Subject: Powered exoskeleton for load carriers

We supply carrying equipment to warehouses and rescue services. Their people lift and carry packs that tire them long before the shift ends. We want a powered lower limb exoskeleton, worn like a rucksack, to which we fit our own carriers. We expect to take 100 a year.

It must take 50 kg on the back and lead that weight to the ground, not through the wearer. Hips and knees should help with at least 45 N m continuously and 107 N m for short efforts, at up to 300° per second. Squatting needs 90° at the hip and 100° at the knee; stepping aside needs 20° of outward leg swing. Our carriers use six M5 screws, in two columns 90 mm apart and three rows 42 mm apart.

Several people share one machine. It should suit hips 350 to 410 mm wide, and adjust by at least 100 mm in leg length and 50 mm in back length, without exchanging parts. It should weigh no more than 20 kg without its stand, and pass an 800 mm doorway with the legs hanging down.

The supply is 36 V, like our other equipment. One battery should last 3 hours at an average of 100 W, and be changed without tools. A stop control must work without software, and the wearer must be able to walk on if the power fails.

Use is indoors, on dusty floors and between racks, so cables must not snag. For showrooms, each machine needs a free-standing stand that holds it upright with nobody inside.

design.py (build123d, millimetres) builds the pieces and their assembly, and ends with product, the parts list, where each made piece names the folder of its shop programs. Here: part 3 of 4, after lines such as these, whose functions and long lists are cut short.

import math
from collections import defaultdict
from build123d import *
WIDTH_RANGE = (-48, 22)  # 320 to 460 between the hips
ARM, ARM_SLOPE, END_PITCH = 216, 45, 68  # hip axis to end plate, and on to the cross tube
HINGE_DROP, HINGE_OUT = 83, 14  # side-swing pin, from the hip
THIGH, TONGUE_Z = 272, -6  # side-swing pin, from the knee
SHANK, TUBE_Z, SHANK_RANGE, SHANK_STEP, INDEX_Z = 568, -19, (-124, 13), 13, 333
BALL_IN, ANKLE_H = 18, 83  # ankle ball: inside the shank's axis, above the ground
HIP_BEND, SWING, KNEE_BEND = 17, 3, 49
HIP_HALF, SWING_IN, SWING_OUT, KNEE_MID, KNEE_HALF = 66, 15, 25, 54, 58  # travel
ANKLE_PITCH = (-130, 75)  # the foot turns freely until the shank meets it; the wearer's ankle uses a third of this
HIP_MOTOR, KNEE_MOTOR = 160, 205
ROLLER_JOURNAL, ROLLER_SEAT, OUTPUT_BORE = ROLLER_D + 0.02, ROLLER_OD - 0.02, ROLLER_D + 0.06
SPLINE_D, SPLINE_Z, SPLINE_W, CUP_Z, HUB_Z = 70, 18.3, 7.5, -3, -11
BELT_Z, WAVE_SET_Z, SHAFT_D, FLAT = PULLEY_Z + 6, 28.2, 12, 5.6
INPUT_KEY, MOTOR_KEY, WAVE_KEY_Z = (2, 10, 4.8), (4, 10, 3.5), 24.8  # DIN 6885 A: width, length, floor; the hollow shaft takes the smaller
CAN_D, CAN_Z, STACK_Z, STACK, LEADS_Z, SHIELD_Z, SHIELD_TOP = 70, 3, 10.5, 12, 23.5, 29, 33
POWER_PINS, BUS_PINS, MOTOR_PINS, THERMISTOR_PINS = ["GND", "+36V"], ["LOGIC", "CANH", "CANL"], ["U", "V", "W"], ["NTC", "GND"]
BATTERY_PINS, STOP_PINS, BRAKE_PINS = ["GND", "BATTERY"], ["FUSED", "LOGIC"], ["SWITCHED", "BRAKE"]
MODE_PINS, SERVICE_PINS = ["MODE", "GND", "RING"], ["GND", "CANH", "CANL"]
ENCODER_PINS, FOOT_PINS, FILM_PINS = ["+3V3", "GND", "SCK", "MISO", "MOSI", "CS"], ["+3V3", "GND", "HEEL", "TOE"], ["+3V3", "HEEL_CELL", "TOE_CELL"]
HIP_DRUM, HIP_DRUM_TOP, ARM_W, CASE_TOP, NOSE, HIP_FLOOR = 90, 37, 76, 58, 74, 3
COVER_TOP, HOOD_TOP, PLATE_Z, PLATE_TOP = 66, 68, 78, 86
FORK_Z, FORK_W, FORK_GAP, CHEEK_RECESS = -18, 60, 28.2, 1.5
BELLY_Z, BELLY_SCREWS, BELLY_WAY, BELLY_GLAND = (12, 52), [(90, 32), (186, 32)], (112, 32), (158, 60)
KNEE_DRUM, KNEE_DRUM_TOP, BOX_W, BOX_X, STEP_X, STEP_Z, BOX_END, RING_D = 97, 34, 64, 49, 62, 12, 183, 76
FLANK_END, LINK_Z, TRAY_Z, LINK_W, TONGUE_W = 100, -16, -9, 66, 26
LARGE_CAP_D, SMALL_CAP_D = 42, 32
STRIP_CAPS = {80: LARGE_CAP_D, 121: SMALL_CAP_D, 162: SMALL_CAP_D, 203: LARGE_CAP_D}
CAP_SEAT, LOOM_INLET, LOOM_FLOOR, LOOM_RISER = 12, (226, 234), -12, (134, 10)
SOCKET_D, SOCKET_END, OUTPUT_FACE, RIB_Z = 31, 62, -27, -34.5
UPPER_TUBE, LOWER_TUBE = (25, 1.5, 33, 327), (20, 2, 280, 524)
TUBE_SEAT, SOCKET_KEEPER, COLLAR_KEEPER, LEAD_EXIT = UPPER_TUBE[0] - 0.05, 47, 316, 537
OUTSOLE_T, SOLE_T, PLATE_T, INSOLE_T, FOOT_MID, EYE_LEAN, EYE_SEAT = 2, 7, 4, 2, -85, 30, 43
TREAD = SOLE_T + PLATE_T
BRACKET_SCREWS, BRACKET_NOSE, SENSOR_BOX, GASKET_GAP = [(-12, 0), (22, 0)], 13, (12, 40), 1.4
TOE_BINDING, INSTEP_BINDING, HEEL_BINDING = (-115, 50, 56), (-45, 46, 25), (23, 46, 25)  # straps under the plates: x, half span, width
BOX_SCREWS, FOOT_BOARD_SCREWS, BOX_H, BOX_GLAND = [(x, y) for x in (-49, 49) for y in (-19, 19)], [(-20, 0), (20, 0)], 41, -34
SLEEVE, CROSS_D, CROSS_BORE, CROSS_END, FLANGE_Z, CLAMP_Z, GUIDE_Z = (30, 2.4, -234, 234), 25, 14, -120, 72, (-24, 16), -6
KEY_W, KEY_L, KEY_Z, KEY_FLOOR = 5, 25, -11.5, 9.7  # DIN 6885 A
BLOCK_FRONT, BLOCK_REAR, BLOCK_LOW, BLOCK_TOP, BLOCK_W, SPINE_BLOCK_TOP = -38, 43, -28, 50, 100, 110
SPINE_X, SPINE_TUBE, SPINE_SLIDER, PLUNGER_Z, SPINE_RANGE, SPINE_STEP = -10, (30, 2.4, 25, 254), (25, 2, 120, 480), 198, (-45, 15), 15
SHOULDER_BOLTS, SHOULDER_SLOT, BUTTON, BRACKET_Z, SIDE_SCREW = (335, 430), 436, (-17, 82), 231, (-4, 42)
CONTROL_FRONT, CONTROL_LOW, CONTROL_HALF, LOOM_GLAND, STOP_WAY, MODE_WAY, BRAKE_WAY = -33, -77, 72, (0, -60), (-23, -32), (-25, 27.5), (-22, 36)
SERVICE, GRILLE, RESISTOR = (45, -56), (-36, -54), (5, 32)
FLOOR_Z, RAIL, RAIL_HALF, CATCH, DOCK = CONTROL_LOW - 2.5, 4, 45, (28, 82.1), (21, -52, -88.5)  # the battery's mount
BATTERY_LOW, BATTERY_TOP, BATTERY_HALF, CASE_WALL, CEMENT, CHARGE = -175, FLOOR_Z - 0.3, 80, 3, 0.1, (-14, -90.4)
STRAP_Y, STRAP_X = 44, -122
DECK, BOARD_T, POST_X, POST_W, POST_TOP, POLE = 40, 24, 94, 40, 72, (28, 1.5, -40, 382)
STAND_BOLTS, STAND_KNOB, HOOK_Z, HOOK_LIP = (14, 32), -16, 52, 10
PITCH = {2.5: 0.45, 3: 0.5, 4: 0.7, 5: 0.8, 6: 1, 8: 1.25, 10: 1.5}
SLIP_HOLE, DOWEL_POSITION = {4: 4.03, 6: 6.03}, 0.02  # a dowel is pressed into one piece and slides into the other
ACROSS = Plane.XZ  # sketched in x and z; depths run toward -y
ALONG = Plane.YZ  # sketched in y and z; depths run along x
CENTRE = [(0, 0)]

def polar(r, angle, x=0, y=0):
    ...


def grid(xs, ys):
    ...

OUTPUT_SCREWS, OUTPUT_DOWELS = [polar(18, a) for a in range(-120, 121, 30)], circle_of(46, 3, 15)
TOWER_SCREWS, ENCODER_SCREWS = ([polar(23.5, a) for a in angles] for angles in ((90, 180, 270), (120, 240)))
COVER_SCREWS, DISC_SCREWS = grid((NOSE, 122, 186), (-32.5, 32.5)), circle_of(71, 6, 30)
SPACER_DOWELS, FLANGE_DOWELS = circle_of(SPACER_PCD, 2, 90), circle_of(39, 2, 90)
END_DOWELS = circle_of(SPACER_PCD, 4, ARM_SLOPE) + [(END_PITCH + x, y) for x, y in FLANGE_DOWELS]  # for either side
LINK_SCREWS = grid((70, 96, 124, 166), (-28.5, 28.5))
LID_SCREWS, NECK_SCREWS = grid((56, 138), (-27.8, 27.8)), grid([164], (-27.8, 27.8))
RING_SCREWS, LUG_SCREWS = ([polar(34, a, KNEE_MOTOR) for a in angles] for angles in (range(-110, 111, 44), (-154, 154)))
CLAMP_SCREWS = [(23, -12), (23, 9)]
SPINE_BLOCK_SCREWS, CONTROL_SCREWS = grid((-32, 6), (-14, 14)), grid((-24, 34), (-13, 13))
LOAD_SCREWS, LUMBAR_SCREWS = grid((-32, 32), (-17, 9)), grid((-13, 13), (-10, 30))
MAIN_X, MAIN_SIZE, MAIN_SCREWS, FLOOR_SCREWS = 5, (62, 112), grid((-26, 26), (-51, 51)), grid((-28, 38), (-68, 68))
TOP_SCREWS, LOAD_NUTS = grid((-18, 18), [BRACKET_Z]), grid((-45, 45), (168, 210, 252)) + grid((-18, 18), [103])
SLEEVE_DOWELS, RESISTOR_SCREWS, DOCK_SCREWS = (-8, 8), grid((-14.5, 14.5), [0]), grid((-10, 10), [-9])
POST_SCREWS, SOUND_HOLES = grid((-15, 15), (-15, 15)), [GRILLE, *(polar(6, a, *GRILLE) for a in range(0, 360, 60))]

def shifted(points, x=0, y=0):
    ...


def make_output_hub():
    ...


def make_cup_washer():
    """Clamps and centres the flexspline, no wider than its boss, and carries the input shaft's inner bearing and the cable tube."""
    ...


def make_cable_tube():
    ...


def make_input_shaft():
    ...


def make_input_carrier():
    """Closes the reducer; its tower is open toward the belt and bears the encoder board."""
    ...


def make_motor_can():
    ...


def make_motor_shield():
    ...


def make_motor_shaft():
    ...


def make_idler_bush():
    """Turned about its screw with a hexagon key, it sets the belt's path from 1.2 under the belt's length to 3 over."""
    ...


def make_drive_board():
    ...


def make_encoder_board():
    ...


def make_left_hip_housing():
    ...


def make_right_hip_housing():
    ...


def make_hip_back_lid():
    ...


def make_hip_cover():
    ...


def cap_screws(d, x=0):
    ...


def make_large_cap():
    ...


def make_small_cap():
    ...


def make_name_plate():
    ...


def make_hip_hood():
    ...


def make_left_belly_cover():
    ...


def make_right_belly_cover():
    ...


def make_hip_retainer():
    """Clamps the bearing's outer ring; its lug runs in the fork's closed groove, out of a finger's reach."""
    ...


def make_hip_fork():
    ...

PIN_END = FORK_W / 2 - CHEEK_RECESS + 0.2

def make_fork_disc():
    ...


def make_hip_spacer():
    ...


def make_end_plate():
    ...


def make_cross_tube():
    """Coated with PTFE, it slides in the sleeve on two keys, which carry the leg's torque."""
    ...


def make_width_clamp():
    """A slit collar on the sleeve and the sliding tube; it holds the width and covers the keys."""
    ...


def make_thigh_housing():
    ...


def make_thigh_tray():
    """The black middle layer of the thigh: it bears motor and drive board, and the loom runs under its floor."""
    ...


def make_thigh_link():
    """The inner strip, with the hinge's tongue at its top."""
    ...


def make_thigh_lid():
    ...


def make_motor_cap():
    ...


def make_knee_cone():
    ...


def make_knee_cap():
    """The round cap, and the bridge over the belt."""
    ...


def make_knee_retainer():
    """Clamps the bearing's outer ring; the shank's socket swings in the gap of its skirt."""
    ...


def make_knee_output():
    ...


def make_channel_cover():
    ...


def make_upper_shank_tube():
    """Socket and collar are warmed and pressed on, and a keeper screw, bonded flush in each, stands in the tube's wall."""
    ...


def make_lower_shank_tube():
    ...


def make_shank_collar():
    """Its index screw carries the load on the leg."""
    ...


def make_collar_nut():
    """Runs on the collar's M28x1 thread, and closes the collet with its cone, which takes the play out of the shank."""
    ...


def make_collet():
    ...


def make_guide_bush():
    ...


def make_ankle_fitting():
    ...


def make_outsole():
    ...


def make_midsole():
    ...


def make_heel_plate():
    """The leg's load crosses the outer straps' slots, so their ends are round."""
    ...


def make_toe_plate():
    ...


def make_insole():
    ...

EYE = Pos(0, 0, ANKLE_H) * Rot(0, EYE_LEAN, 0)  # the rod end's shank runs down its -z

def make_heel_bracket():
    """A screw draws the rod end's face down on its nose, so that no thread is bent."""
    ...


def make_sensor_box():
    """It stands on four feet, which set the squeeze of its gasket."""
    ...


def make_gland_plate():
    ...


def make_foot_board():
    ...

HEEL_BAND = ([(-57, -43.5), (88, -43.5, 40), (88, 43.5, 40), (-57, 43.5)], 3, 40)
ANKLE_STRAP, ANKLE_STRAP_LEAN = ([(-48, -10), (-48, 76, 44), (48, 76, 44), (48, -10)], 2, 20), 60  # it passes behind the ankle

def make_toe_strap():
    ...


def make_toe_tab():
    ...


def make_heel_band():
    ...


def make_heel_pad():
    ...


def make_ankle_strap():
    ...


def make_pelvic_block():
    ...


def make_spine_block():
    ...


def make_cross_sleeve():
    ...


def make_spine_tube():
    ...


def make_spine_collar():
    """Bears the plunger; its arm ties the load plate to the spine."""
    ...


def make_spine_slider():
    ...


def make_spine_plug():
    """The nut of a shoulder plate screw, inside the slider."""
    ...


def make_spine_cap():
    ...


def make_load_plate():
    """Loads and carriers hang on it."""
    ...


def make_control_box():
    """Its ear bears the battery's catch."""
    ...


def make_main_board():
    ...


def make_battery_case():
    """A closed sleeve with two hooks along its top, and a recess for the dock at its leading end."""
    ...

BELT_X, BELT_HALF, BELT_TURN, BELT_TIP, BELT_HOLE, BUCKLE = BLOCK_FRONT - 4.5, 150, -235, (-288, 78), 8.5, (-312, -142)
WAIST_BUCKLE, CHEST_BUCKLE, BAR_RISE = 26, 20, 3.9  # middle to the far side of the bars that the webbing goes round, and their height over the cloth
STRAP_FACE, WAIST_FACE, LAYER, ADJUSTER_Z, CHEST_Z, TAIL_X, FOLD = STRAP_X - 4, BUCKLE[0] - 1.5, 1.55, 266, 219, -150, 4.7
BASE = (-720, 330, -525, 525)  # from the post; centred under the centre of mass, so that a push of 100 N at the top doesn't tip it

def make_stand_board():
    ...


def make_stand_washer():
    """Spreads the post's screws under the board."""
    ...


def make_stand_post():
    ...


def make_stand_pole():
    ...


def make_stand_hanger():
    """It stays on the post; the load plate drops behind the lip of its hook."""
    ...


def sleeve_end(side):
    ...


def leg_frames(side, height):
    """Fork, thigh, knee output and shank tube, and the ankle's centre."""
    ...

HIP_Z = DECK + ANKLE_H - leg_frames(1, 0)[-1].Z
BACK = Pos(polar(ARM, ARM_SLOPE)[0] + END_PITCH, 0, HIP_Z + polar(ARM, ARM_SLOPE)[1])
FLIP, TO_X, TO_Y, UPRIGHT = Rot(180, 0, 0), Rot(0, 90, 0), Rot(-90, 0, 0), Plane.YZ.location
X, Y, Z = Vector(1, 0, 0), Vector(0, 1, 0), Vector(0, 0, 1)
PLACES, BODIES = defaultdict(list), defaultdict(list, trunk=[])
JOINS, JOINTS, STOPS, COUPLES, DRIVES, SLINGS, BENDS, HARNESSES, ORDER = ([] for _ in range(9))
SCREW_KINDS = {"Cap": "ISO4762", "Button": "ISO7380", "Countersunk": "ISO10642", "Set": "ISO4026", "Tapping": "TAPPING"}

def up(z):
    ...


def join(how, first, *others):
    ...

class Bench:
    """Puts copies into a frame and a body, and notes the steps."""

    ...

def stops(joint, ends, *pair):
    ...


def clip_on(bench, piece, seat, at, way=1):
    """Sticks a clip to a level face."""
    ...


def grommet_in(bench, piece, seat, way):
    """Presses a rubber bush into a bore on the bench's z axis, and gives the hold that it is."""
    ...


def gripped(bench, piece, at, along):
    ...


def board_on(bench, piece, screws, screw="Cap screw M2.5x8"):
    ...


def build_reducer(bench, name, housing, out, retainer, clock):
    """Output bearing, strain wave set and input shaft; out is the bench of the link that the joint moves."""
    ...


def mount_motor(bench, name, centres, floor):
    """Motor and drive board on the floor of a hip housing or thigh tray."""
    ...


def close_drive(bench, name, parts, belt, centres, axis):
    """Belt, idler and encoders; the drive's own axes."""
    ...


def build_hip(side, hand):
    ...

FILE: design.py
def build_thigh(side, hand):
    name = hand + " knee"
    _, frame, output, shank, _ = leg_frames(side, HIP_Z)
    bench = Bench(frame, hand + " thigh", [])
    out = Bench(output, hand + " shank", bench.steps)
    housing = bench.put("Thigh housing")
    join("glue", bench.put("Name plate", Pos(123, -side * BOX_W / 2, 23) * Rot(side * 90, 0, 0), -side * Y), housing)
    parts = build_reducer(bench, name, housing, out, "Knee retainer", -side * KNEE_MID)
    tray = bench.aside()
    parts["tray"] = tray.put("Thigh tray")
    parts["riser"] = grommet_in(tray.on(at=Pos(*LOOM_RISER, -1)), "Loom grommet", parts["tray"], 1)
    parts |= mount_motor(tray, name, KNEE_MOTOR, 0)
    join("glue", parts["pad"], parts["tray"])  # by its own tack
    parts["open tray"] = bench.fit(hand + " tray", tray, -Z)
    parts["link"] = bench.put("Thigh link", way=-Z)
    parts["neck clip"] = clip_on(bench, "Loom clip", parts["link"], (248, 0, LOOM_FLOOR), -1)
    parts["clip"] = clip_on(bench, "Lead clip", housing, (45, 14.5, KNEE_DRUM_TOP))
    bench.screws("Cap screw M3x30", LINK_SCREWS, -12, -1)
    for x, d in STRIP_CAPS.items():
        bench.put("Large cap" if d == LARGE_CAP_D else "Small cap", Pos(x, 0, LINK_Z) * FLIP, -Z)
        bench.screws("Countersunk screw M2.5x6", cap_screws(d, x), LINK_Z - 2.5, -1)
    travel = [KNEE_MID - KNEE_BEND + way * KNEE_HALF for way in (-1, 1)]
    bench.joint(name, "hinge", out.body, axis=-side * Z, range=travel, after={hand + " hip": 60})
    close_drive(bench, name, parts, "Knee belt", KNEE_MOTOR, -side * Z)
    socketed = out.aside()
    parts["output"] = socketed.put("Knee output")
    parts["upper tube"] = join("press", socketed.put("Upper shank tube", output.inverse() * shank, -X), parts["output"])
    join("glue", parts["output"], *socketed.screws("Set screw M4x4", [(-SOCKET_KEEPER, 0)], TUBE_Z + 15))
    out.fit(hand + " upper shank", socketed, -Z)
    join("glue", out.put("Knee bell", way=-Z), parts["output"])
    out.screws("Cap screw M3x10", OUTPUT_SCREWS, -14.5, -1)
    stops(name, travel, parts["output"], parts["retainer"])
    join("press", out.put("Edge grommet", up(-16), -Z), parts["output"])
    parts["output clip"] = clip_on(out, "Lead clip", parts["output"], (-25, 0, -16), -1)
    return bench, out, parts


def build_shank(side, hand, upper_tube, output, lifted):
    upper = Bench(leg_frames(side, HIP_Z)[3], hand + " shank", [])
    lower = upper.on(hand + " lower shank")
    rear = Rot(0, 0, 90 + 90 * side)
    slider = lower.put("Lower shank tube", rear)
    bush = join("glue", lower.put("Guide bush", way=-Z), slider)
    collar, collet, nut = (upper.put(piece, rear, travel=240) for piece in ("Shank collar", "Collet", "Collar nut"))
    fitting = join("glue", lower.put("Ankle fitting"), slider)
    output.fit(hand + " tubes", upper.on(), -X, 130)
    join("press", collar, upper_tube)
    upper.steps = lower.steps = output.steps
    join("glue", collar, *upper.on(at=rear).screws("Set screw M4x4", [(0, COLLAR_KEEPER)], 15, 1, ACROSS))
    index, lock, backed_out = upper.on(at=rear * ACROSS.location * Pos(0, INDEX_Z, LOWER_TUBE[0] / 2 + 5.5)), hand + " index screw", 8 * 360
    index.put("Index screw", travel=25, body=lock)
    index.joint(lock, "screw", lock, pitch=PITCH[5], range=[0, backed_out], comes_out=True)
    # The collet, whose nut is slackened too, keeps any length unloaded; in use the index screw stands in one of the tube's holes
    upper.joint(hand + " shank length", "slide", lower.body, range=SHANK_RANGE, holds_by=[collet, slider], after=lifted | {lock: backed_out})
    stops(hand + " shank length", SHANK_RANGE[:1], fitting, nut)
    stops(hand + " shank length", SHANK_RANGE[1:], bush, collar)
    return upper, lower, {"fitting": fitting}


def build_foot(side, hand):
    ankle = leg_frames(side, HIP_Z)[-1]
    foot, parts = Bench(Pos(ankle.X, ankle.Y, DECK), hand + " foot", []), {}
    layer = lambda z, thickness: up(z) if side > 0 else up(z + thickness) * FLIP
    heel, toe = (foot.put(piece, layer(SOLE_T, PLATE_T)) for piece in ("Heel plate", "Toe plate"))
    parts["film"] = join("glue", foot.put(hand.title() + " force film", up(TREAD)), heel)
    join("glue", foot.put("Insole", layer(TREAD, INSOLE_T)), heel, toe)
    shoe = foot.on(at=Pos(0, side * FOOT_MID, TREAD + INSOLE_T))
    across, straps = Rot(0, 0, 90 - 90 * side) * UPRIGHT, {}
    for name, (x, _, _), under in (("Toe", TOE_BINDING, toe), ("Instep", INSTEP_BINDING, heel)):
        straps[name] = join("glue", shoe.put(name + " strap", Pos(x, 0) * across, "threaded"), under)
        join("sew", shoe.put(name + " fastener", Pos(x, 0) * across, -X, 30 + 40 * (under == toe)), straps[name])
    join("sew", shoe.put("Toe tab", Pos(-103, 0) * across), straps["Toe"])
    stirrup = join("glue", shoe.put("Heel stirrup", Pos(HEEL_BINDING[0], 0) * UPRIGHT, -Z), heel)
    band = join("sew", shoe.put("Heel band", up(HEEL_BAND[2] / 2), X, 160), stirrup, straps["Instep"])
    join("glue", band, shoe.put("Heel pad", up(HEEL_BAND[2] / 2 + 2)))
    join("sew", stirrup, shoe.put("Ankle strap", Pos(HEEL_BINDING[0], 0, 22) * Rot(0, ANKLE_STRAP_LEAN, 0) * UPRIGHT))
    sole = join("glue", foot.put("Midsole", layer(OUTSOLE_T, SOLE_T - OUTSOLE_T), -Z), heel, toe)  # the straps sink into its foam
    join("glue", foot.put("Outsole", layer(0, OUTSOLE_T), -Z), sole)
    bracket = foot.aside()
    bracket.put("Heel bracket")
    eye = bracket.on(at=EYE)
    parts["eye"], parts["ball"] = eye.step([eye.copy("Rod end"), eye.copy("Rod end ball", eye.frame.inverse() * leg_frames(side, HIP_Z)[3] * Pos(-BALL_IN, 0, SHANK) * TO_X, hand + " lower shank")])
    eye.screws("Cap screw M10x30", CENTRE, -EYE_SEAT - BRACKET_NOSE, -1)
    foot.fit(hand + " heel bracket", bracket)
    foot.screws("Button screw M6x12", BRACKET_SCREWS, SOLE_T, -1)
    box = foot.on(at=Pos(SENSOR_BOX[0], side * SENSOR_BOX[1], TREAD))
    join("glue", box.put("Box gasket"), heel)
    parts["board"] = board_on(box, "Foot board", FOOT_BOARD_SCREWS)
    return foot, box, parts


def panel_socket(bench, piece, wall):
    fitted = bench.put(piece, travel=20)
    bench.put("Socket nut", up(-wall - 2), -Z, 14)
    return fitted

def build_back():
    """The back frame, hung on the stand."""
    stand = Bench(Pos(BACK.position.X + POST_X, 0, DECK - BOARD_T), "trunk", ORDER)
    back, parts = Bench(BACK, "trunk", []), {}
    board = stand.put("Stand board")
    join("glue", board, *stand.step([stand.copy("Stand foot", Pos(x, y, BOARD_T - DECK)) for x, y in grid((BASE[0] + 50, BASE[1] - 50), (BASE[2] + 50, BASE[3] - 50))], -Z))
    post = Bench(BACK * Pos(POST_X, 0), "trunk", ORDER)
    post.put("Stand post")
    stand.put("Stand washer", up(-3), -Z)
    stand.screws("Cap screw M6x45", POST_SCREWS, -3, -1)
    join("glue", post.put("Stand pole", travel=130), post.put("Pole plug", up(POLE[3] - 10)))
    frame = Bench(BACK, "trunk", ORDER)
    frame.put("Stand hanger", way=-X)
    frame.screws("Cap screw M8x60", grid([0], STAND_BOLTS), POST_X + POST_W / 2, 1, ALONG)

    block = parts["block"] = back.put("Pelvic block")
    sleeve = join("glue", back.put("Cross sleeve", TO_Y, Y, 300), block)
    join("press", block, *back.step([back.copy("Dowel 8x50", Pos(-33, y) * TO_X) for y in SLEEVE_DOWELS], -X))
    for way in (-1, 1):
        back.screws("Set screw M3x4", [SIDE_SCREW], way * BLOCK_W / 2, way, ACROSS)  # plugs an accessory thread
    spine_block = back.aside()
    parts["spine block"] = spine_block.put("Spine block")
    for name, way in (("Stop button", 1), ("Mode button", -1)):  # the mode button, with its ring lamp, is on the right
        button = spine_block.on(at=ACROSS.location * Pos(*BUTTON, way * BLOCK_W / 2) * Rot(0, 90 - 90 * way, 0))
        parts[name] = button.step([button.copy(name), button.copy(name + " cap")])[0]
        button.lead([button.copy("Stop button nut", up(-6))], -18 * Z, -60 * Y)
    back.fit("spine block", spine_block)
    back.screws("Cap screw M4x30", SPINE_BLOCK_SCREWS, BLOCK_TOP + 22)
    spine = back.on(at=Pos(SPINE_X, 0))
    column = join("glue", spine.put("Spine tube", travel=100), block, parts["spine block"])
    join("glue", spine.put("Spine collar", up(PLUNGER_Z)), column)
    join("glue", spine.put("Load bracket", up(BRACKET_Z)), column)
    parts["slider"] = spine.put("Spine slider", travel=150, body="shoulders")
    join("glue", parts["slider"], *(spine.put("Spine plug", up(z), travel=170, body="shoulders") for z in SHOULDER_BOLTS))
    join("glue", spine.put("Spine cap", up(SPINE_SLIDER[3]), body="shoulders"), parts["slider"])
    guide = spine.screws("Cap screw M6x12", [(0, PLUNGER_Z)], -22.3, -1, ACROSS)[0]
    plunger = spine.on(at=ACROSS.location * Pos(0, PLUNGER_Z, 23))
    pin = plunger.step([plunger.copy("Plunger body"), plunger.copy("Plunger pin", body="plunger")])[1]
    plunger.joint("plunger", "slide", "plunger", range=[0, 4])
    spine.joint("back length", "slide", "shoulders", range=SPINE_RANGE, after={"plunger": 4}, holds_by=[pin, parts["slider"]])
    stops("back length", SPINE_RANGE, parts["slider"], guide)
    for side in (-1, 1):
        clamp = back.on(at=sleeve_end(side))
        for angle in (0, 180):
            join("press", clamp.on(at=Rot(0, 0, angle)).put("Width key", Pos(KEY_FLOOR, 0, KEY_Z) * TO_X, X), sleeve)
        parts["clamp", side] = join("clamp", clamp.put("Width clamp"), sleeve)
    control = back.aside()
    parts["control box"] = control.put("Control box")
    parts["resistor"] = control.put("Braking resistor", Pos(*RESISTOR, BLOCK_LOW))
    control.screws("Button screw M4x10", shifted(RESISTOR_SCREWS, *RESISTOR), BLOCK_LOW + 6)
    catch = control.on(at=Pos(*CATCH, FLOOR_Z + 10))
    parts["catch"] = catch.step([catch.copy("Plunger body"), catch.copy("Plunger pin", body="battery catch")])[1]
    catch.joint("battery catch", "slide", "battery catch", range=[0, 4])
    back.fit("control box", control, -Z)
    back.screws("Button screw M4x10", CONTROL_SCREWS, BLOCK_LOW - 4, -1)
    for name, way in (("stop grommet", STOP_WAY), ("mode grommet", MODE_WAY)):
        parts[name] = grommet_in(back.on(at=Pos(*way, BLOCK_LOW - 2)), "Lead grommet", parts["control box"], -1)
    join("press", back.put("Edge grommet", Pos(*BRAKE_WAY, BLOCK_LOW - 4), -Z), parts["control box"])
    parts["board"] = board_on(back.on(at=Pos(MAIN_X, 0, BLOCK_LOW - 4) * FLIP), "Main board", MAIN_SCREWS)
    parts["service"] = panel_socket(back.on(at=Pos(BLOCK_REAR, *SERVICE) * TO_X), "Service socket", 2.5)
    for side in (-1, 1):
        parts["gland", side] = back.put("Loom gland", Pos(LOOM_GLAND[0], side * CONTROL_HALF, LOOM_GLAND[1]) * Rot(-side * 90, 0, 0), side * Y)
    load = back.aside(at=Pos(BLOCK_REAR, 0) * UPRIGHT)
    join("press", load.put("Load plate"), *load.step([load.copy("Press nut", Pos(*p)) for p in LOAD_NUTS], -Z))
    back.fit("load plate", load, X)
    back.screws("Button screw M6x12", [*LOAD_SCREWS, (0, PLUNGER_Z)], BLOCK_REAR + 3, 1, ALONG)
    back.screws("Button screw M5x12", TOP_SCREWS, BLOCK_REAR + 3, 1, ALONG)
    frame.fit("back frame", back, [(HOOK_LIP + 1) * Z, -70 * X])
    frame.put("Stand knob", Pos(POST_X + POST_W / 2, 0, STAND_KNOB) * TO_X, X, 100)
    return frame, parts


def build_leg(side, hand, frame, trunk):
    """Hangs one leg on the frame, wires it and closes it."""
    hip, fork, hips = build_hip(side, hand)
    frame.fit(hip.body, hip, side * Y, 150)
    clamp = frame.on(at=sleeve_end(side))
    guide = clamp.screws("Cap screw M6x12", [(0, GUIDE_Z)], 22.3, 1, ACROSS)[0]
    clamp.screws("Cap screw M5x20", CLAMP_SCREWS, 10, 1, ACROSS)
    lifted = {hand + " hip": 45, hand + " knee": 45}
    frame.joint(hand + " width", "slide", hip.body, axis=side * Y, range=WIDTH_RANGE, holds_by=[trunk["clamp", side], hips["cross tube"]])
    stops(hand + " width", WIDTH_RANGE, hips["cross tube"], guide)
    thigh, output, knees = build_thigh(side, hand)
    upper, lower, shank = build_shank(side, hand, knees["upper tube"], output, lifted)
    foot, box, feet = build_foot(side, hand)
    stud = lower.on(at=Pos(-BALL_IN, 0, SHANK) * TO_X)
    buffers = [stud.put("Ankle buffer", way=-Z)]
    lower.fit(foot.body, foot, -X)
    buffers.append(stud.lead([stud.copy("Ankle buffer", FLIP)], -12 * Z, 60 * X))
    stud.lead([stud.copy("Ankle washer", up(2 - BALL_IN))], -12 * Z, 60 * X)
    feet["stud"] = stud.screws("Cap screw M10x40", CENTRE, 2 - BALL_IN, -1)[0]
    BENDS.extend([buffer, feet["eye"]] for buffer in buffers)
    shank["outlet"] = grommet_in(lower.on(at=Pos(10.5, 0, LEAD_EXIT) * TO_X), "Lead grommet", shank["fitting"], 1)
    box.steps, lid = thigh.steps, box.aside()
    join("glue", lid.put("Sensor box"), lid.put("Gland plate", Pos(BOX_GLAND, 0, BOX_H)))
    feet["gland"] = lid.put("Foot gland", Pos(BOX_GLAND, 0, BOX_H + 3))
    box.fit(hand + " sensor box", lid, [18 * Z, 80 * side * Y])
    box.screws("Tapping screw 2.9x13", BOX_SCREWS, -PLATE_T, -1)
    leg = thigh.on()
    for bench in (hip, fork, thigh, output):
        bench.steps = ORDER
    fork.fit(hand + " leg", leg, Z, 120)
    pin = thigh.on(at=Plane((THIGH, 0, TONGUE_Z), x_dir=-Z, z_dir=-side * Y).location)
    knees["pin"] = pin.put("Hinge pin", way=-Z)
    pin.put("Hinge washer", up(PIN_END))
    pin.screws("Button screw M5x12", CENTRE, PIN_END + 1.2)
    thigh.screws("Set screw M4x4", [(THIGH, 0)], TONGUE_Z - FLAT - 4, -1)
    travel = [-SWING_IN - SWING, SWING_OUT - SWING]
    fork.joint(hand + " side swing", "hinge", thigh.body, (-HINGE_DROP, 0, HINGE_OUT), Y, range=travel, after=lifted, holds_by="load")  # it follows the wearer's leg
    stops(hand + " side swing", travel, knees["link"], hips["fork"])
    foot.on(lower.body).joint(hand + " ankle", "ball", foot.body, (0, 0, ANKLE_H), Y, range={"tilt": [-20, 20], "lean": [-15, 15], "turn": list(ANKLE_PITCH)}, after=lifted, holds_by=[buffers[0], feet["eye"]])

    wire_drive(hip, hand + " hip", hips, HIP_MOTOR, HIP_FLOOR)
    wire_drive(thigh, hand + " knee", knees, KNEE_MOTOR, 0)
    wire_leg(side, hand, (frame, hip, fork, thigh, output, upper, box), trunk, hips, knees, shank, feet)

    join("glue", hip.put("Hip cover"), hip.put("Hip cap", Pos(NOSE - 2, 0, COVER_TOP)))
    hip.screws("Cap screw M2.5x8", COVER_SCREWS, CASE_TOP + 3)
    hip.put("Hip hood")
    hip.screws("Cap screw M2.5x16", TOWER_SCREWS, 61)
    fork.put("Fork disc", up(FORK_Z - 1.5), -Z)
    fork.screws("Button screw M2.5x6", DISC_SCREWS, FORK_Z - 1.5, -1)
    thigh.put("Knee cone")
    thigh.put("Knee cap")
    thigh.screws("Cap screw M2.5x16", TOWER_SCREWS, 61)
    thigh.put("Thigh lid")
    thigh.screws("Cap screw M2.5x12", LID_SCREWS, CASE_TOP + 7)
    thigh.screws("Cap screw M2.5x8", NECK_SCREWS, CASE_TOP + 2.5)
    thigh.put("Motor cap", Pos(KNEE_MOTOR, 0))
    thigh.screws("Cap screw M2.5x8", RING_SCREWS + LUG_SCREWS, CASE_TOP + 3)
    join("glue", output.put("Channel cover", up(RIB_Z), -Z), knees["output"])  # on adhesive tape: it peels off when the lead is changed


def build_battery(frame, trunk):
    """The control box's floor with its dock, and the battery, which slides on from the right and comes off without tools."""
    floor = frame.aside()
    floor.put("Control floor", up(FLOOR_Z))
    trunk["dock"] = floor.put("Dock plug", Pos(*DOCK), -Z)
    floor.screws("Cap screw M3x10", shifted(DOCK_SCREWS, *DOCK[:2]), CONTROL_LOW)
    frame.fit("control floor", floor, -Z)
    frame.screws("Countersunk screw M3x8", FLOOR_SCREWS, FLOOR_Z, -1)
    battery = frame.aside("battery")
    case = battery.put("Battery case")
    trunk["pack"] = join("glue", battery.put("Battery pack", up(BATTERY_LOW + CASE_WALL), Y, 170), case)
    trunk["outlet"] = join("glue", battery.put("Dock socket", Pos(*DOCK), -Y), case)
    cap = battery.aside()
    join("glue", cap.put("Battery cap"), case)
    trunk["charge"] = panel_socket(cap.on(at=Pos(CHARGE[0], BATTERY_HALF, CHARGE[1]) * TO_Y), "Charge socket", 5.5)
    battery.fit("battery cap", cap, Y)
    way_off = 2 * RAIL_HALF + 4
    frame.fit("battery", battery, [way_off * Y, -150 * Z])
    frame.steps[-1]["aside"] = {trunk["catch"]: [0, 0, 4]}
    frame.joint("battery", "slide", "battery", axis=Y, range=[0, way_off], comes_out=True, after={"battery catch": 4}, holds_by=[trunk["catch"], "Battery cap-1"])
    stops("battery", [0], trunk["outlet"], trunk["dock"])


def dress(frame):
    """Waist belt and shoulder harness."""
    frame.put("Lumbar plate", Pos(BLOCK_FRONT - 3, 0) * UPRIGHT, -X)
    belt = frame.aside()
    shell = belt.put("Belt shell")
    buckle = belt.on(at=Pos(WAIST_FACE, 0, BUCKLE[1]) * Rot(0, 0, 180) * UPRIGHT)
    buckle.step([buckle.copy("Waist buckle" + part, up(BAR_RISE + z)) for part, z in (("", 0), (" tongue", 0), (" button", 5))])
    join("sew", shell, *(belt.put(hand + " waist webbing", way="threaded") for hand in ("Left", "Right")))
    wing = math.degrees(math.atan2(BELT_TIP[1] - BELT_HALF, BELT_TIP[0] - BELT_TURN))
    for side in (-1, 1):
        for (x, y), z, facing in (((-184, BELT_HALF), -52, 90), (polar(90, 124, -189.6, BELT_HALF - 90), -72, 124), (polar(66, wing, BELT_TURN, BELT_HALF), -99, wing - 90)):
            loop = belt.on(at=Pos(x, side * y, z) * Rot(0, 0, side * facing - 90) * Rot(0, 90 - side * 15, 0))
            join("sew", loop.put("Belt loop", Pos(0, 1.5), Y), shell)
    frame.fit("belt", belt, -X, 400)
    frame.step([frame.copy("Belt spacer", Pos(BELT_X - 1.5, *p) * TO_X) for p in LUMBAR_SCREWS], -X)
    frame.put("Belt keeper", Pos(BELT_X - 3, 0) * UPRIGHT, -X)
    frame.screws("Button screw M4x16", LUMBAR_SCREWS, BELT_X - 3, -1, ALONG)
    # The lined padding gives way over the keeper and its screws; it sticks on hook and loop, and peels off to reach them
    join("glue", frame.put("Belt padding", travel=220), shell, frame.put("Belt lining", travel=220))

    top, face = frame.on("shoulders"), SPINE_X - SPINE_SLIDER[0] / 2 - 3
    support = top.put("Shoulder plate", Pos(face, 0) * UPRIGHT, -X)
    top.screws("Button screw M5x12", grid([0], SHOULDER_BOLTS), face, -1, ALONG)
    padding = join("glue", top.put("Back padding", Pos(face - 10, 0) * UPRIGHT, -X), support)
    cloth = join("glue", top.put("Back cloth", Pos(face - 12, 0) * UPRIGHT, -X), padding)
    front = top.on(at=Pos(STRAP_FACE, 0) * Rot(0, 0, 180) * UPRIGHT)
    front.step([front.copy("Chest buckle" + part, Pos(0, CHEST_Z, BAR_RISE)) for part in ("", " tongue")])
    for side in (-1, 1):
        hung = Pos(0, side * STRAP_Y) * ACROSS.location
        padded = join("sew", top.put("Shoulder strap", hung, side * Y, 90), cloth)
        join("glue", top.put("Shoulder padding", hung, side * Y, 90), padded)
        join("sew", top.put("Chest strap", up(CHEST_Z) * Rot(90 - 90 * side, 0, 0), "threaded"), padded)
        front.put("Strap adjuster", Pos(-side * STRAP_Y, ADJUSTER_Z, BAR_RISE - 1.5))
        web = join("sew", top.put("Shoulder webbing", hung, "threaded"), padded)
        join("clamp", front.put("Strap slide", Pos(-side * STRAP_Y, 318, 1.5 + LAYER)), web)
        running = join("sew", frame.put("Running strap", hung, "threaded"), shell)
        SLINGS.append([running, "trunk", "shoulders"])
        join("clamp", frame.put("Strap keeper", Pos(TAIL_X - FOLD, side * STRAP_Y, 58), -Z, 50), running)
        join("clamp", frame.put("Strap glide", Pos(-64, side * STRAP_Y, 60.75) * Rot(0, 0, 90), travel=30), running)


# Rails:  battery, 36 V (33 to 42), 28 A, 56 A for 2 s, 30 A slow fuse in the pack -> pack lead -> dock -> battery lead -> main board's four switches
#         charge socket, 42 V, 3 A -> charge lead -> 5 A fuse in the pack -> protection board
#         +36V, 14 A and a 15 A slow fuse a leg -> waist loom -> hip drive board, 10 A slow fuse -> thigh loom, 7 A -> knee drive board;
#         each drive holds its draw to 7 A, and to 14 A for 2 s
#         LOGIC, 0.5 A fuse -> stop lead -> stop button -> both looms, beside CAN (a twisted pair, listed as two wires, simplified); it alone feeds
#         each drive board's +12V for the gates and +3V3 for controller, encoders and, over 100 ohms, the foot board; and the main board's +3V3
# Motors, 13 A rated and 26 A peak: half bridges of their joint's drive board, J3, motor lead; thermistor lead to J9. There are no holding brakes
# Encoders: drive board J4 (joint) and J5 (motor), encoder leads.  Force cells: film tail -> foot board -> foot lead -> knee board J6
# Stop button: open, it takes LOGIC from every gate driver and opens the switches, without software and whatever the motors feed back
# Braking resistor: main board J7, brake lead; on above 45.6 V, and whenever LOGIC is off, so that the motors then damp a fall
# Inertial unit and buzzer: on the main board.  Mode button and its lamp (mode, charge, fault): J8.  Service socket (CAN): J9

SIGNAL_COLOURS = ("red", "black", "yellow", "green", "blue", "white")
BUS_WIRES = [("AWG28 PTFE orange", 0.1), ("AWG28 PTFE yellow", 0.05), ("AWG28 PTFE green", 0.05)]
MOTOR_WIRES = [(f"AWG16 PTFE {colour}", 13) for colour in ("yellow", "green", "blue")]
SIGNAL_WIRES = [(f"AWG30 PTFE {colour}", 0.03) for colour in SIGNAL_COLOURS]
CUT_LENGTHS = {  # free length from each end or hold to the next; a loom's last two are its signal branches
    "hip motor lead": [45], "hip thermistor lead": [50], "hip joint encoder lead": [65], "hip motor encoder lead": [60],
    "knee motor lead": [80], "knee thermistor lead": [90], "knee joint encoder lead": [70], "knee motor encoder lead": [105],
    "waist loom": [60, 200, 140, 65, 145], "thigh loom": [42, 170, 85, 125, 75, 65, 85], "foot lead": [45, 165, 570, 95, 55],
    "film tail": [40], "battery lead": [135], "pack lead": [64], "charge lead": [110], "stop lead": [125, 45], "mode lead": [125, 42], "brake lead": [80], "service lead": [55],
}


def harness(name, after, first, way, last, nets, wires, covers=(), **laid):
    """One unbranched harness; its way is points and holds, and covers names the cover of a stretch by its number."""
    lengths, holds, runs, via = CUT_LENGTHS[name.removeprefix("left ").removeprefix("right ")], {}, [], ["a"]
    for item in [*way, last]:
        if isinstance(item, dict):
            key = "b" if item is last else f"h{len(runs) + 1}"
            holds |= {} if item is last else {key: item}
            runs.append({"via": [via[0], lengths[len(runs)], *via[1:], key], **({"cover": covers[len(runs)]} if len(runs) in covers else {}), **laid})
            via = [key]
        else:
            via.append(item)
    HARNESSES.append({"name": name.capitalize(), "after": after, "ends": {"a": first, "b": last}, "holds": holds, "runs": runs,
                      "wires": [[net, f"a.{pin}", f"b.{pin}", *wire] for pin, (net, wire) in enumerate(zip(nets, wires), 1)]})


def pair(size, amps):
    return [(f"{size} black", amps), (f"{size} red", amps)]


def signal_branches(first, first_way, last, last_way):
    """Adds LOGIC and CAN to the loom before, with plugs of their own beyond its first and its last hold."""
    loom = HARNESSES[-1]
    near, far = CUT_LENGTHS[loom["name"].partition(" ")[2]][-2:]
    loom["ends"] |= {"c": first, "d": last}
    loom["runs"] += [["c", near, *first_way, "h1"], [f"h{len(loom['holds'])}", far, *last_way, "d"]]
    loom["wires"] += [[net, f"c.{pin}", f"d.{pin}", *wire] for pin, (net, wire) in enumerate(zip(BUS_PINS, BUS_WIRES), 1)]


def socket(board, ref, **more):
    return {"board": board, "ref": ref, "keyed": "label", **more}


def led(bench, *points):
    return [bench.point(*p) for p in points]


def leads(bench, piece, at, out, row, pitch):
    return {"on": piece, "by": "lead", "at": bench.point(*at), "out": bench.way(out), "row": bench.way(row), "pitch": pitch}


def wire_drive(bench, name, parts, centres, floor):
    board, after = parts["board"], parts["motor encoder"]
    harness(name + " motor lead", board, leads(bench, parts["windings"], (centres - 28.2, 0, LEADS_Z), -X, Y, 1),
            led(bench, (centres - 38, 0, LEADS_Z + 1), (113, -4, floor + 31)), socket(board, "J3", fitted_in_place=True), MOTOR_PINS, MOTOR_WIRES)
    harness(name + " thermistor lead", board, leads(bench, parts["windings"], (centres - 28.2, -2.6, LEADS_Z + 0.5), -X, Z, 0.7),
            led(bench, (centres - 38, -2.6, LEADS_Z), (114, -13, floor + 24)), socket(board, "J9"), THERMISTOR_PINS, SIGNAL_WIRES)
    harness(name + " joint encoder lead", after, socket(parts["joint encoder"], "J1"), led(bench, (42, -2, 52), (62, -3, 32)),
            socket(board, "J4"), [*ENCODER_PINS[:-1], "CS>CS_JOINT"], SIGNAL_WIRES)
    harness(name + " motor encoder lead", after, socket(after, "J1"), led(bench, (centres - 38, -3, 53), (114, -7, 42), (107, -11, 26)),
            socket(board, "J5"), [*ENCODER_PINS[:-1], "CS>CS_MOTOR"], SIGNAL_WIRES)


def through_joint(bench, parts):
    """From the floor of the belt's passage, outside the belt, over the encoder and down the cable tube."""
    return [parts["clip"], *led(bench, (32, 16, 47), (25, 13, 58), (10, 4, 62.5), (0, 0, 55), (0, 0, -6))]


def wire_leg(side, hand, benches, trunk, hips, knees, shank, feet):
    frame, hip, fork, thigh, output, tubes, box = benches
    threaded, later = {"fitted_in_place": True}, {"after": knees["pin"]}
    inlet = (BELLY_GLAND[0], side * BELLY_GLAND[1])
    belly = led(hip, (*inlet, 24), (135, side * 58, 34), (113, side * 46, 32), (111, side * 26, 32))
    harness(hand + " waist loom", "@" + hip.body, socket(trunk["board"], "J2" if side < 0 else "J3", **threaded), [
        *led(frame, (1, side * 45, -67)), gripped(frame, trunk["gland", side], (LOOM_GLAND[0], side * (CONTROL_HALF + 12), LOOM_GLAND[1]), side * Y),
        *led(frame, (-35, side * 130, -45), (-70, side * 170, -60)), gripped(hip, hips["gland"], (*inlet, 0), Z), *belly, *led(hip, (98, side * 7 - 4, 34.5))],
        socket(hips["board"], "J1", **threaded), ["GND", f"+36V_{hand.upper()}>+36V"], pair("AWG16 PTFE", 14), {1: "sleeve"})
    signal_branches(socket(trunk["board"], "J5" if side < 0 else "J6", **threaded), led(frame, (-8, side * 47, -57)),
                    socket(hips["board"], "J7", **threaded), [*belly, *led(hip, (102, side * 6 - 4, 26))])
    # The thigh loom is laid in the open tray; its free end goes through the link's inlet as that is fitted, and through the hip once the leg hangs
    harness(hand + " thigh loom", knees["open tray"], socket(hips["board"], "J2", **threaded, **later), [
        *led(hip, (68, 3, 34.5), (56, 14, 36.5)), hips["clip"] | later, *through_joint(hip, hips)[1:], *led(fork, (-9, 0, -15)), hips["output clip"] | later,
        *led(thigh, (296, 0, -35), (281, 0, -34), (270, 0, -26), (260, 0, -17)), knees["neck clip"] | later,
        *led(thigh, (236, 0, -13), (222, 0, -6.5), (208, 0, -6), (178, 5, -6), (146, 9, -7)), knees["riser"], *led(thigh, (127, 9, 27), (102, 2, 34))],
        socket(knees["board"], "J1", **threaded), ["GND", "+36V_OUT>+36V"], pair("AWG18 PTFE", 7), {1: "braid", 2: "braid"})
    signal_branches(socket(hips["board"], "J8", **threaded, **later), led(hip, (76, 6, 24), (56, 15, 35)), socket(knees["board"], "J7", **threaded), led(thigh, (127, 12, 23), (104, 8, 23)))
    # The foot lead is drawn down the open tubes and out at the ankle by a cord, or by the old lead; its bush goes in last
    coil = [(*polar(3.5, 60 * k), 60 + 8.5 * k) for k in range(54)]
    harness(hand + " foot lead", feet["stud"], socket(knees["board"], "J6"), [
        *led(thigh, (58, 6, 29)), *through_joint(thigh, knees), *led(output, (-8, 0, -20)), knees["output clip"],
        *led(tubes, *coil, (-2, 0, LEAD_EXIT - 10)), shank["outlet"] | {"after": shank["outlet"]["by"]},
        *led(tubes, (40, 0, LEAD_EXIT - 5)), *led(box, (BOX_GLAND, side * 8, BOX_H + 42)), gripped(box, feet["gland"], (BOX_GLAND, 0, BOX_H + 10), -Z),
        *led(box, (BOX_GLAND + 3, 0, 29), (-16, 0, 20))],
        socket(feet["board"], "J1", **threaded), ["FOOT_SUPPLY>+3V3", *FOOT_PINS[1:]], SIGNAL_WIRES, {1: "sleeve", 2: "sleeve", 3: "grey braid"})
    harness(hand + " film tail", feet["board"], leads(box, feet["film"], (34, -side * 10, 14), Z, X, 2.5), led(box, (23, -side * 5, 28)), socket(feet["board"], "J2"), FILM_PINS, SIGNAL_WIRES, dressed=True)


def wire_trunk(frame, trunk):
    board, (x, y, z), heavy = trunk["board"], DOCK, pair("AWG12 silicone", 28)
    harness("battery lead", board, socket(board, "J1"), led(frame, (24, 40, -56), (22, 15, -72)), leads(frame, trunk["dock"], (x, y - 2, CONTROL_LOW + 4.5), Y, X, 5), BATTERY_PINS, heavy)
    harness("pack lead", trunk["outlet"], leads(frame, trunk["pack"], (-8, 16, -91), -Y, X, 5), led(frame, (7, -11, -90)),
            leads(frame, trunk["outlet"], (x, y + 14, z), Y, X, 10) | {"by": "solder"}, BATTERY_PINS, heavy)
    harness("charge lead", trunk["pack"], leads(frame, trunk["pack"], (26, 40, -91), Y, X, 3), led(frame, (28, 62, -91), (12, 68, -91), (2, 46, -91), (-14, 50, -91)),
            leads(frame, trunk["charge"], (CHARGE[0], BATTERY_HALF - 12, CHARGE[1]), -Y, X, 4) | {"by": "solder"}, ["GND", "CHARGE"], pair("AWG22 silicone", 3))
    harness("stop lead", board, leads(frame, trunk["Stop button"], (BUTTON[0], 20 - BLOCK_W / 2, BUTTON[1]), Y, X, 4),
            [*led(frame, (-20, -23, 72), (*STOP_WAY, 20)), trunk["stop grommet"], *led(frame, (*STOP_WAY, -44), (-20, -25, -54))],
            socket(board, "J4", fitted_in_place=True), STOP_PINS, [("AWG26 PTFE red", 0.25), ("AWG26 PTFE orange", 0.25)])
    harness("mode lead", board, leads(frame, trunk["Mode button"], (BUTTON[0], BLOCK_W / 2 - 20, BUTTON[1]), -Y, X, 3),
            [*led(frame, (-20, 23, 72), (*MODE_WAY, 20)), trunk["mode grommet"], *led(frame, (*MODE_WAY, -44), (-22, 22, -53))], socket(board, "J8", fitted_in_place=True), MODE_PINS, SIGNAL_WIRES)
    harness("brake lead", board, leads(frame, trunk["resistor"], (RESISTOR[0] - 9, RESISTOR[1], BLOCK_LOW + 10.5), -X, Y, 6),
            led(frame, (-17, 34, -17), (*BRAKE_WAY, -30), (*BRAKE_WAY, -50), (-17, 42, -61)), socket(board, "J7", fitted_in_place=True), BRAKE_PINS, [("AWG20 PTFE white", 3)] * 2)
    harness("service lead", trunk["service"], leads(frame, trunk["service"], (BLOCK_REAR - 12, *SERVICE), -X, Y, 2), led(frame, (16, 38, -57), (12, 22, -52)),
            socket(board, "J9"), SERVICE_PINS, SIGNAL_WIRES[1:])


def assemble():
    frame, trunk = build_back()
    for side, hand in ((-1, "left"), (1, "right")):
        build_leg(side, hand, frame, trunk)
    build_battery(frame, trunk)
    dress(frame)
    wire_trunk(frame, trunk)


# The list of pieces

def thread(d, pitch, start, end, male=False):
    return {"male": male, "d": d, "pitch": pitch, "from": list(start), "to": list(end)}


SILVER, GREY, BLACK = "anodised aluminium", "#8b8a8e anodised aluminium", "#1b1b1e anodised aluminium"
MADE = {
    ("aluminium 7075-T6", SILVER): ["Hip fork", "Hip retainer", "Knee retainer", "Knee output", "Output hub", "Motor shaft", "End plate", "Ankle fitting", "Thigh housing", "Left hip housing", "Right hip housing"],
    ("aluminium 7075-T6", "#55555a anodised aluminium"): ["Thigh link"],
    ("aluminium 7075-T6", BLACK): ["Upper shank tube", "Lower shank tube", "Cross tube", "Cross sleeve", "Heel bracket", "Heel plate", "Toe plate", "Load plate", "Shoulder plate"],
    ("aluminium 6061-T6", SILVER): ["Input carrier", "Motor shield", "Bell mouth", "Knee bell", "Hip cap", "Large cap", "Small cap", "Thigh lid", "Motor cap", "Knee cone", "Knee cap", "Shank collar", "Collar nut", "Pelvic block", "Spine block", "Spine cap", "Spine plug", "Gland plate", "Hip back lid"],
    ("aluminium 6061-T6", GREY): ["Hip cover"],
    ("aluminium 6061-T6", BLACK): ["Motor can", "Thigh tray", "Hip spacer", "Width clamp", "Fork disc", "Channel cover", "Name plate", "Spine tube", "Spine slider", "Spine collar", "Load bracket", "Control box", "Control floor", "Lumbar plate", "Belt keeper", "Stand hanger", "Stand washer"],
    ("aluminium 6063-T6", BLACK): ["Stand post"],
    ("stainless steel 303", "steel"): ["Cup washer", "Input shaft", "Idler bush", "Hinge pin"],
    ("stainless steel 304", "polished stainless steel"): ["Cable tube", "Stand pole", "Inner shim", "Outer shim"],
    ("phosphor bronze", "bronze"): ["Collet", "Guide bush"],
    ("PC-ABS V0", "black plastic"): ["Battery case", "Battery cap"],
    ("resin", "black plastic"): ["Sensor box"],  # all resin is of a tough, ABS-like grade
    ("resin", "#3c3c40 plastic"): ["Hip hood", "Left belly cover", "Right belly cover"],
    ("rubber", "black rubber"): ["Outsole", "Insole"],
    ("foam", "black rubber"): ["Midsole", "Box gasket", "Belt padding", "Back padding", "Shoulder padding"],
    ("foam", "#1238b0 fabric"): ["Heel pad"],
    ("fabric", "#1c1c1e fabric"): ["Toe strap", "Toe fastener", "Instep strap", "Instep fastener", "Heel stirrup", "Toe tab", "Heel band", "Ankle strap", "Belt shell", "Left waist webbing", "Right waist webbing", "Belt loop", "Shoulder strap", "Shoulder webbing", "Running strap", "Chest strap", "Back cloth"],
    ("fabric", "#0e2166 fabric"): ["Belt lining"],  # spacer mesh
    ("plywood", "#8a4516 paint"): ["Stand board"],
    ("FR4", "green"): ["Drive board", "Encoder board", "Foot board", "Main board"],
}
THREADS = {"Shank collar": [thread(28, 1, (0, 0, 342), (0, 0, 360), True)], "Collar nut": [thread(28, 1, (0, 0, 342), (0, 0, 360.5))]}

MOTOR = "frameless torque motor 60 x 12, bore 33, 0.6 N m, 1.6 peak, 13 A, 9000 rpm unloaded at 36 V, with thermistor"
REDUCER = "strain wave reducer, high-torque cup component set 20, 100 to 1, 52 N m, 107 peak, 6500 rpm, input bored 12 with keyway"
ROLLER = "crossed roller bearing 60 x 76 x 8, sealed, 8.7 kN"
ROD_END = "rod end M10, female, wide-angle ball, bore 10, 43 to the face, 14 kN"
STOP_BUTTON = "panel push button 16 mm, latching, red, 48 V 3 A"
MODE_BUTTON = "panel push button 16 mm, momentary, with ring lamp 3 V"
PLUNGER = "index plunger M8x1, pin 4, travel 4, steel knob"
BRIGHT_SCREWS = ("M2.5x6", "M3x30", "M4x30", "M10x40", "2.9x13")


def bought(name, material, finish, grams, *threads, **more):
    return {"bought": name, "material": material, "finish": finish, "grams": grams, **({"threads": list(threads)} if threads else {}), **more}


BOUGHT = {
    "Stator stack": bought(MOTOR, "laminated silicon steel", "steel", 82),
    "Stator windings": bought(MOTOR, "copper, potted", "copper", 75),
    "Rotor ring": bought(MOTOR, "steel ring with neodymium magnets", "nickel", 54),
    "Circular spline": bought(REDUCER, "cast iron", "grey steel", 130),
    "Flexspline": bought(REDUCER, "alloy steel", "bright steel", 37),
    "Wave generator": bought(REDUCER, "bearing steel", "bright steel", 84, thread(3, 0.5, (6, 0, WAVE_SET_Z), (10.45, 0, WAVE_SET_Z))),
    "Roller bearing outer ring": bought(ROLLER, "bearing steel", "ground steel", 45),
    "Roller bearing inner ring": bought(ROLLER, "bearing steel", "ground steel", 49),
    **{f"Bearing {size} {part} ring": {"bought": f"BEARING {size}"} for size in (6800, 6801) for part in ("inner", "outer")},  # sealed on both sides
    "Idler bearing": {"bought": "BEARING 6801"},
    "Idler washer": {"bought": "ISO7089 M3"},
    "Motor pulley": bought("timing pulley HTD 3M, 24 teeth, 9 mm belt, two flanges, bore 12 with keyway 4, no hub", "aluminium 6061", "aluminium", 9, thread(3, 0.5, (6, 0, 6), (11, 0, 6))),
    "Input pulley": bought("timing pulley HTD 3M, 30 teeth, 9 mm belt, one flange, bore 12 with keyway 2, no hub", "aluminium 6061", "aluminium", 14, thread(3, 0.5, (6, 0, 6), (13.9, 0, 6))),
    "Hip belt": bought("timing belt HTD 3M, 9 wide, endless, 405 long", "rubber", "black rubber", 8, flexible=True),
    "Knee belt": bought("timing belt HTD 3M, 9 wide, endless, 495 long", "rubber", "black rubber", 10, flexible=True),
    "Carrier seal": {"bought": "ORING 67x1.5", "material": "rubber NBR"},
    "Ring magnet": bought("ring magnet 16 x 10 x 5, N42, magnetised across", "neodymium", "nickel", 4.6),
    "Board spacer": bought("round spacer M2.5 x 3.5, bore 2.7, outside 5, nylon", "PA6", "white plastic", 0.1),
    "Thermal pad": bought("thermal gap pad 44 x 12 x 4.5", "silicone", "grey rubber", 4),
    "Hinge bush": bought("dry bush with collar, PTFE lined, bore 12, 14 outside, 12 long", "steel, PTFE lined", "bronze", 5),
    "Hinge washer": bought("large washer ISO 7093, 5.3 x 15 x 1.2", "stainless steel", "steel", 1.5),
    **{f"Dowel {size}": {"bought": f"ISO2338 {size}"} for size in ("4x12", "6x12", "6x30", "8x50")},
    **{f"{name} key": bought(f"parallel key DIN6885 A {w} x {w} x {length}, steel C45", "steel C45", "bright steel", grams)
       for name, (w, length, *_), grams in (("Width", (KEY_W, KEY_L), 4.7), ("Motor", MOTOR_KEY, 1.1), ("Input", INPUT_KEY, 0.3))},
    "Index screw": bought("dog point set screw ISO 4028 M5 x 8, 45H, with locking patch", "alloy steel", "blackened steel", 0.8, thread(5, 0.8, (0, 0, 0), (0, 0, -5.5), True)),
    "Belt spacer": bought("round spacer M4 x 3, bore 4.3, outside 8, aluminium", "aluminium", "aluminium", 0.3),
    "Rod end": bought(ROD_END, "steel", "zinc steel", 48, thread(10, 1.5, (0, 0, -EYE_SEAT), (0, 0, -21))),
    "Rod end ball": bought(ROD_END, "bearing steel", "chrome", 30),
    "Ankle buffer": bought("rod end seal, rubber, for M10", "rubber", "black rubber", 3),
    "Ankle washer": bought("rod end safety washer 10.5 x 27 x 4", "steel", "zinc steel", 15),
    "Loom gland": bought("cable gland M12 x 1.5, cable 3 to 6.5 mm", "PA6", "black plastic", 4, thread(12, 1.5, (0, 0, 0), (0, 0, -8), True)),
    **{f"{kind} clip": bought(f"self-adhesive cable clip 10 x 8, for {size} mm", "PA6", "black plastic", 0.2) for kind, size in (("Loom", 4), ("Lead", 2))},
    **{f"{kind} grommet": bought(f"rubber cable bush {size}", "rubber", "black rubber", 0.5) for kind, size in (("Loom", "9 x 3.2 x 4"), ("Lead", "7 x 2 x 4"), ("Edge", "7 x 5 x 4"), ("Wall", "13 x 10 x 4"), ("Motor", "9 x 7 x 4"))},
    "Gland nut": bought("gland lock nut M12 x 1.5", "PA6", "black plastic", 1, thread(12, 1.5, (0, 0, 0), (0, 0, 4))),
    "Foot gland": bought("brass cable gland M8 x 1, cable 2 to 4 mm", "brass", "nickel", 6, thread(8, 1, (0, 0, 0), (0, 0, -8), True)),
    **{f"{hand} force film": bought(f"force sensing film, {hand.lower()} foot, two cells 40 mm, 1 kN, with tail", "PET", "black plastic", 3) for hand in ("Left", "Right")},
    "Stop button": bought(STOP_BUTTON, "aluminium", "#c0281e paint", 12, thread(16, 1, (0, 0, 0), (0, 0, -20), True)),
    "Stop button cap": bought(STOP_BUTTON, "stainless steel", "steel", 2),
    "Mode button": bought(MODE_BUTTON, "aluminium", "aluminium", 12, thread(16, 1, (0, 0, 0), (0, 0, -20), True)),
    "Mode button cap": bought(MODE_BUTTON, "stainless steel", "steel", 2),
    "Stop button nut": bought("panel nut M16 x 1", "brass", "nickel", 3, thread(16, 1, (0, 0, 0), (0, 0, 3))),
    "Service socket": bought("panel socket M8, 3 poles, sealed, with leads", "brass", "nickel", 5, thread(8, 0.75, (0, 0, 0), (0, 0, -12), True)),
    "Charge socket": bought("panel DC socket 5.5 x 2.1, sealed, 48 V 5 A", "brass", "nickel", 4, thread(8, 0.75, (0, 0, 0), (0, 0, -12), True)),
    "Socket nut": bought("panel nut M8 x 0.75", "brass", "nickel", 0.6, thread(8, 0.75, (0, 0, 0), (0, 0, 2))),
    "Dock plug": bought("battery docking plug, 2 poles, polarised, 60 V 40 A, with leads", "PA66", "black plastic", 12, *(thread(3, 0.5, (*p, FLOOR_Z - DOCK[2]), (*p, 0)) for p in DOCK_SCREWS)),
    "Dock socket": bought("battery docking socket, 2 poles, polarised, 60 V 40 A", "PA66", "black plastic", 7),
    "Braking resistor": bought("thick film braking resistor 4.7 ohm, chassis mount 38 x 24, with leads", "ceramic on aluminium", "black plastic", 20),
    "Press nut": bought("self-clinching nut M5, for 3 mm sheet", "hardened stainless steel", "steel", 0.9, thread(5, 0.8, (0, 0, -2), (0, 0, 2.2))),
    "Stand knob": bought("star knob 32 with stud M8 x 85", "steel and PA6", "black plastic", 48, thread(8, 1.25, (0, 0, -55), (0, 0, -85), True)),
    "Plunger body": bought(PLUNGER, "stainless steel", "steel", 7, thread(8, 1, (0, 0, 0), (0, 0, -10), True)),
    "Plunger pin": bought(PLUNGER, "stainless steel", "steel", 20),
    "Battery pack": bought("lithium-ion battery pack 10S2P of 21700 power cells, 36 V 10 Ah, 30 A, 60 A peak, with protection board, thermistor and 30 A fuse, and charge leads behind their own 5 A fuse", "cells in shrink sleeve", "blue plastic", 1520),
    "Waist buckle": bought("push-button belt buckle 50 mm, adjustable at both ends", "acetal (POM)", "black plastic", 22),
    "Waist buckle tongue": bought("push-button belt buckle 50 mm, adjustable at both ends", "acetal (POM)", "black plastic", 10),
    "Waist buckle button": bought("push-button belt buckle 50 mm, adjustable at both ends", "acetal (POM)", "#e8432e plastic", 2),
    "Chest buckle": bought("chest buckle 25 mm, adjustable at both ends", "acetal (POM)", "black plastic", 5),
    "Chest buckle tongue": bought("chest buckle 25 mm, adjustable at both ends", "acetal (POM)", "black plastic", 3),
    "Strap adjuster": bought("ladder lock strap adjuster, 38 to 25 mm", "aluminium", "chrome", 6),
    "Stand foot": bought("self-adhesive rubber foot 40 x 16", "rubber", "black rubber", 24),
    "Strap slide": bought("strap clip 38 mm", "aluminium", "chrome", 2),
    "Strap keeper": bought("strap end clip 25 mm", "acetal (POM)", "black plastic", 5),
    "Strap glide": bought("strap clip 25 mm", "aluminium", "#a8262a anodised aluminium", 3),
    "Pole plug": bought("tube plug 25", "ABS", "grey plastic", 3),
}


def folder(piece):
    return piece.lower().replace(" ", "_")


def pieces():
    listed = {name: {"folder": folder(name), "material": material, "finish": finish, **({"threads": THREADS[name]} if name in THREADS else {})} for (material, finish), names in MADE.items() for name in names}
    return listed | BOUGHT | {name: {"bought": f"{SCREW_KINDS[name.split()[0]]} {name.split()[-1]}", "finish": "zinc steel" if name.split()[-1] in BRIGHT_SCREWS else "blackened steel"} for name in PLACES if " screw " in name}


def dowelled(places, d, z, seat, pilot):
    """Dowel holes are reamed in one set-up, and placed from the piece's seating face and its pilot."""
    holes = [[x + d / 2, y, z] for x, y in places]
    return {"general": "ISO 2768-mK", "datums": [list(seat), list(pilot)], "features": [{"at": at, "size": "H7", "position": DOWEL_POSITION} for at in holes]}

TOLERANCES = {
    "Output hub": dowelled(OUTPUT_DOWELS, 4, HUB_Z + 3, (0, 26, HUB_Z), (0, ROLLER_JOURNAL / 2, HUB_Z / 2)),
    **{piece: dowelled(OUTPUT_DOWELS, SLIP_HOLE[4], HUB_Z - 3, (0, 26, HUB_Z), (0, OUTPUT_BORE / 2, HUB_Z / 2)) for piece in ("Hip fork", "Knee output")},
    **{f"{hand} hip housing": dowelled(shifted(SPACER_DOWELS, ARM), SLIP_HOLE[6], CASE_TOP - 3, (ARM, 14, CASE_TOP), (ARM, 11, CASE_TOP - 2)) for hand in ("Left", "Right")},
    "Hip spacer": dowelled(SPACER_DOWELS, 6, PLATE_Z - 3, (0, 14, PLATE_Z), (0, 11, PLATE_Z + 1)),
    "Cross tube": dowelled(FLANGE_DOWELS, 6, PLATE_Z - 3, (0, 14, PLATE_Z), (0, 11, PLATE_Z + 1)),
    "End plate": dowelled(END_DOWELS, SLIP_HOLE[6], PLATE_Z + 3, (0, 14, PLATE_Z), (0, 11, PLATE_Z + 2)),
}


def copies(piece, shape):
    return [place * shape for place in PLACES[piece]]


def stride(lead, trail):
    return [{"move": {f"{lead} hip": 68, f"{lead} knee": 60, f"{lead} ankle.turn": -10, f"{lead} side swing": 5, f"{trail} hip": 0, f"{trail} knee": 0}, "seconds": 1},
            {"move": {f"{lead} hip": 35, f"{lead} knee": -20, f"{lead} ankle.turn": -45, f"{lead} side swing": 0}, "seconds": 0.8},
            {"move": {f"{lead} hip": 28, f"{lead} knee": 28, f"{lead} ankle.turn": 0}, "seconds": 0.6},
            {"move": {f"{lead} hip": 0, f"{lead} knee": 0}, "seconds": 0.6}]


if __name__ == "__main__":
    assemble()
    assembly = Compound(children=[
        *copies("Stand board", make_stand_board()),  # Stand board
        *copies("Stand post", make_stand_post()),  # Stand post
        *copies("Stand washer", make_stand_washer()),  # Stand washer
        *copies("Stand pole", make_stand_pole()),  # Stand pole
        *copies("Pelvic block", make_pelvic_block()),  # Pelvic block
        *copies("Cross sleeve", make_cross_sleeve()),  # Cross sleeve
        *copies("Spine block", make_spine_block()),  # Spine block
        *copies("Spine tube", make_spine_tube()),  # Spine tube
        *copies("Spine collar", make_spine_collar()),  # Spine collar
        *copies("Spine slider", make_spine_slider()),  # Spine slider
        *copies("Spine plug", make_spine_plug()),  # Spine plug
        *copies("Spine cap", make_spine_cap()),  # Spine cap
        *copies("Width clamp", make_width_clamp()),  # Width clamp
        *copies("Control box", make_control_box()),  # Control box
        *copies("Main board", make_main_board()),  # Main board
        *copies("Load plate", make_load_plate()),  # Load plate
        *copies("Stand hanger", make_stand_hanger()),  # Stand hanger
        *copies("Left hip housing", make_left_hip_housing()),  # Left hip housing
        *copies("Hip back lid", make_hip_back_lid()),  # Hip back lid
        *copies("Name plate", make_name_plate()),  # Name plate
        *copies("Output hub", make_output_hub()),  # Output hub
        *copies("Hip retainer", make_hip_retainer()),  # Hip retainer
        *copies("Cup washer", make_cup_washer()),  # Cup washer
        *copies("Cable tube", make_cable_tube()),  # Cable tube
        *copies("Input shaft", make_input_shaft()),  # Input shaft
        *copies("Input carrier", make_input_carrier()),  # Input carrier
        *copies("Motor can", make_motor_can()),  # Motor can
        *copies("Motor shaft", make_motor_shaft()),  # Motor shaft
        *copies("Motor shield", make_motor_shield()),  # Motor shield
        *copies("Idler bush", make_idler_bush()),  # Idler bush
        *copies("Drive board", make_drive_board()),  # Drive board
        *copies("Encoder board", make_encoder_board()),  # Encoder board
        *copies("Hip fork", make_hip_fork()),  # Hip fork
        *copies("Left belly cover", make_left_belly_cover()),  # Left belly cover
        *copies("Hip spacer", make_hip_spacer()),  # Hip spacer
        *copies("Cross tube", make_cross_tube()),  # Cross tube
        *copies("End plate", make_end_plate()),  # End plate
        *copies("Thigh housing", make_thigh_housing()),  # Thigh housing
        *copies("Knee retainer", make_knee_retainer()),  # Knee retainer
        *copies("Thigh tray", make_thigh_tray()),  # Thigh tray
        *copies("Thigh link", make_thigh_link()),  # Thigh link
        *copies("Large cap", make_large_cap()),  # Large cap
        *copies("Small cap", make_small_cap()),  # Small cap
        *copies("Knee output", make_knee_output()),  # Knee output
        *copies("Lower shank tube", make_lower_shank_tube()),  # Lower shank tube
        *copies("Guide bush", make_guide_bush()),  # Guide bush
        *copies("Shank collar", make_shank_collar()),  # Shank collar
        *copies("Collet", make_collet()),  # Collet
        *copies("Collar nut", make_collar_nut()),  # Collar nut
        *copies("Ankle fitting", make_ankle_fitting()),  # Ankle fitting
        *copies("Upper shank tube", make_upper_shank_tube()),  # Upper shank tube
        *copies("Heel plate", make_heel_plate()),  # Heel plate
        *copies("Midsole", make_midsole()),  # Midsole
        *copies("Outsole", make_outsole()),  # Outsole
        *copies("Toe plate", make_toe_plate()),  # Toe plate
        *copies("Insole", make_insole()),  # Insole
        *copies("Heel bracket", make_heel_bracket()),  # Heel bracket
        *copies("Foot board", make_foot_board()),  # Foot board
        *copies("Toe strap", make_toe_strap()),  # Toe strap
        *copies("Toe tab", make_toe_tab()),  # Toe tab
        *copies("Heel band", make_heel_band()),  # Heel band
        *copies("Heel pad", make_heel_pad()),  # Heel pad
        *copies("Ankle strap", make_ankle_strap()),  # Ankle strap
        *copies("Sensor box", make_sensor_box()),  # Sensor box
        *copies("Gland plate", make_gland_plate()),  # Gland plate
        *copies("Hip cover", make_hip_cover()),  # Hip cover
        *copies("Hip hood", make_hip_hood()),  # Hip hood
        *copies("Fork disc", make_fork_disc()),  # Fork disc
        *copies("Knee cone", make_knee_cone()),  # Knee cone
        *copies("Knee cap", make_knee_cap()),  # Knee cap
        *copies("Thigh lid", make_thigh_lid()),  # Thigh lid
        *copies("Motor cap", make_motor_cap()),  # Motor cap
        *copies("Channel cover", make_channel_cover()),  # Channel cover
        *copies("Right hip housing", make_right_hip_housing()),  # Right hip housing
        *copies("Right belly cover", make_right_belly_cover()),  # Right belly cover
        *copies("Battery case", make_battery_case()),  # Battery case
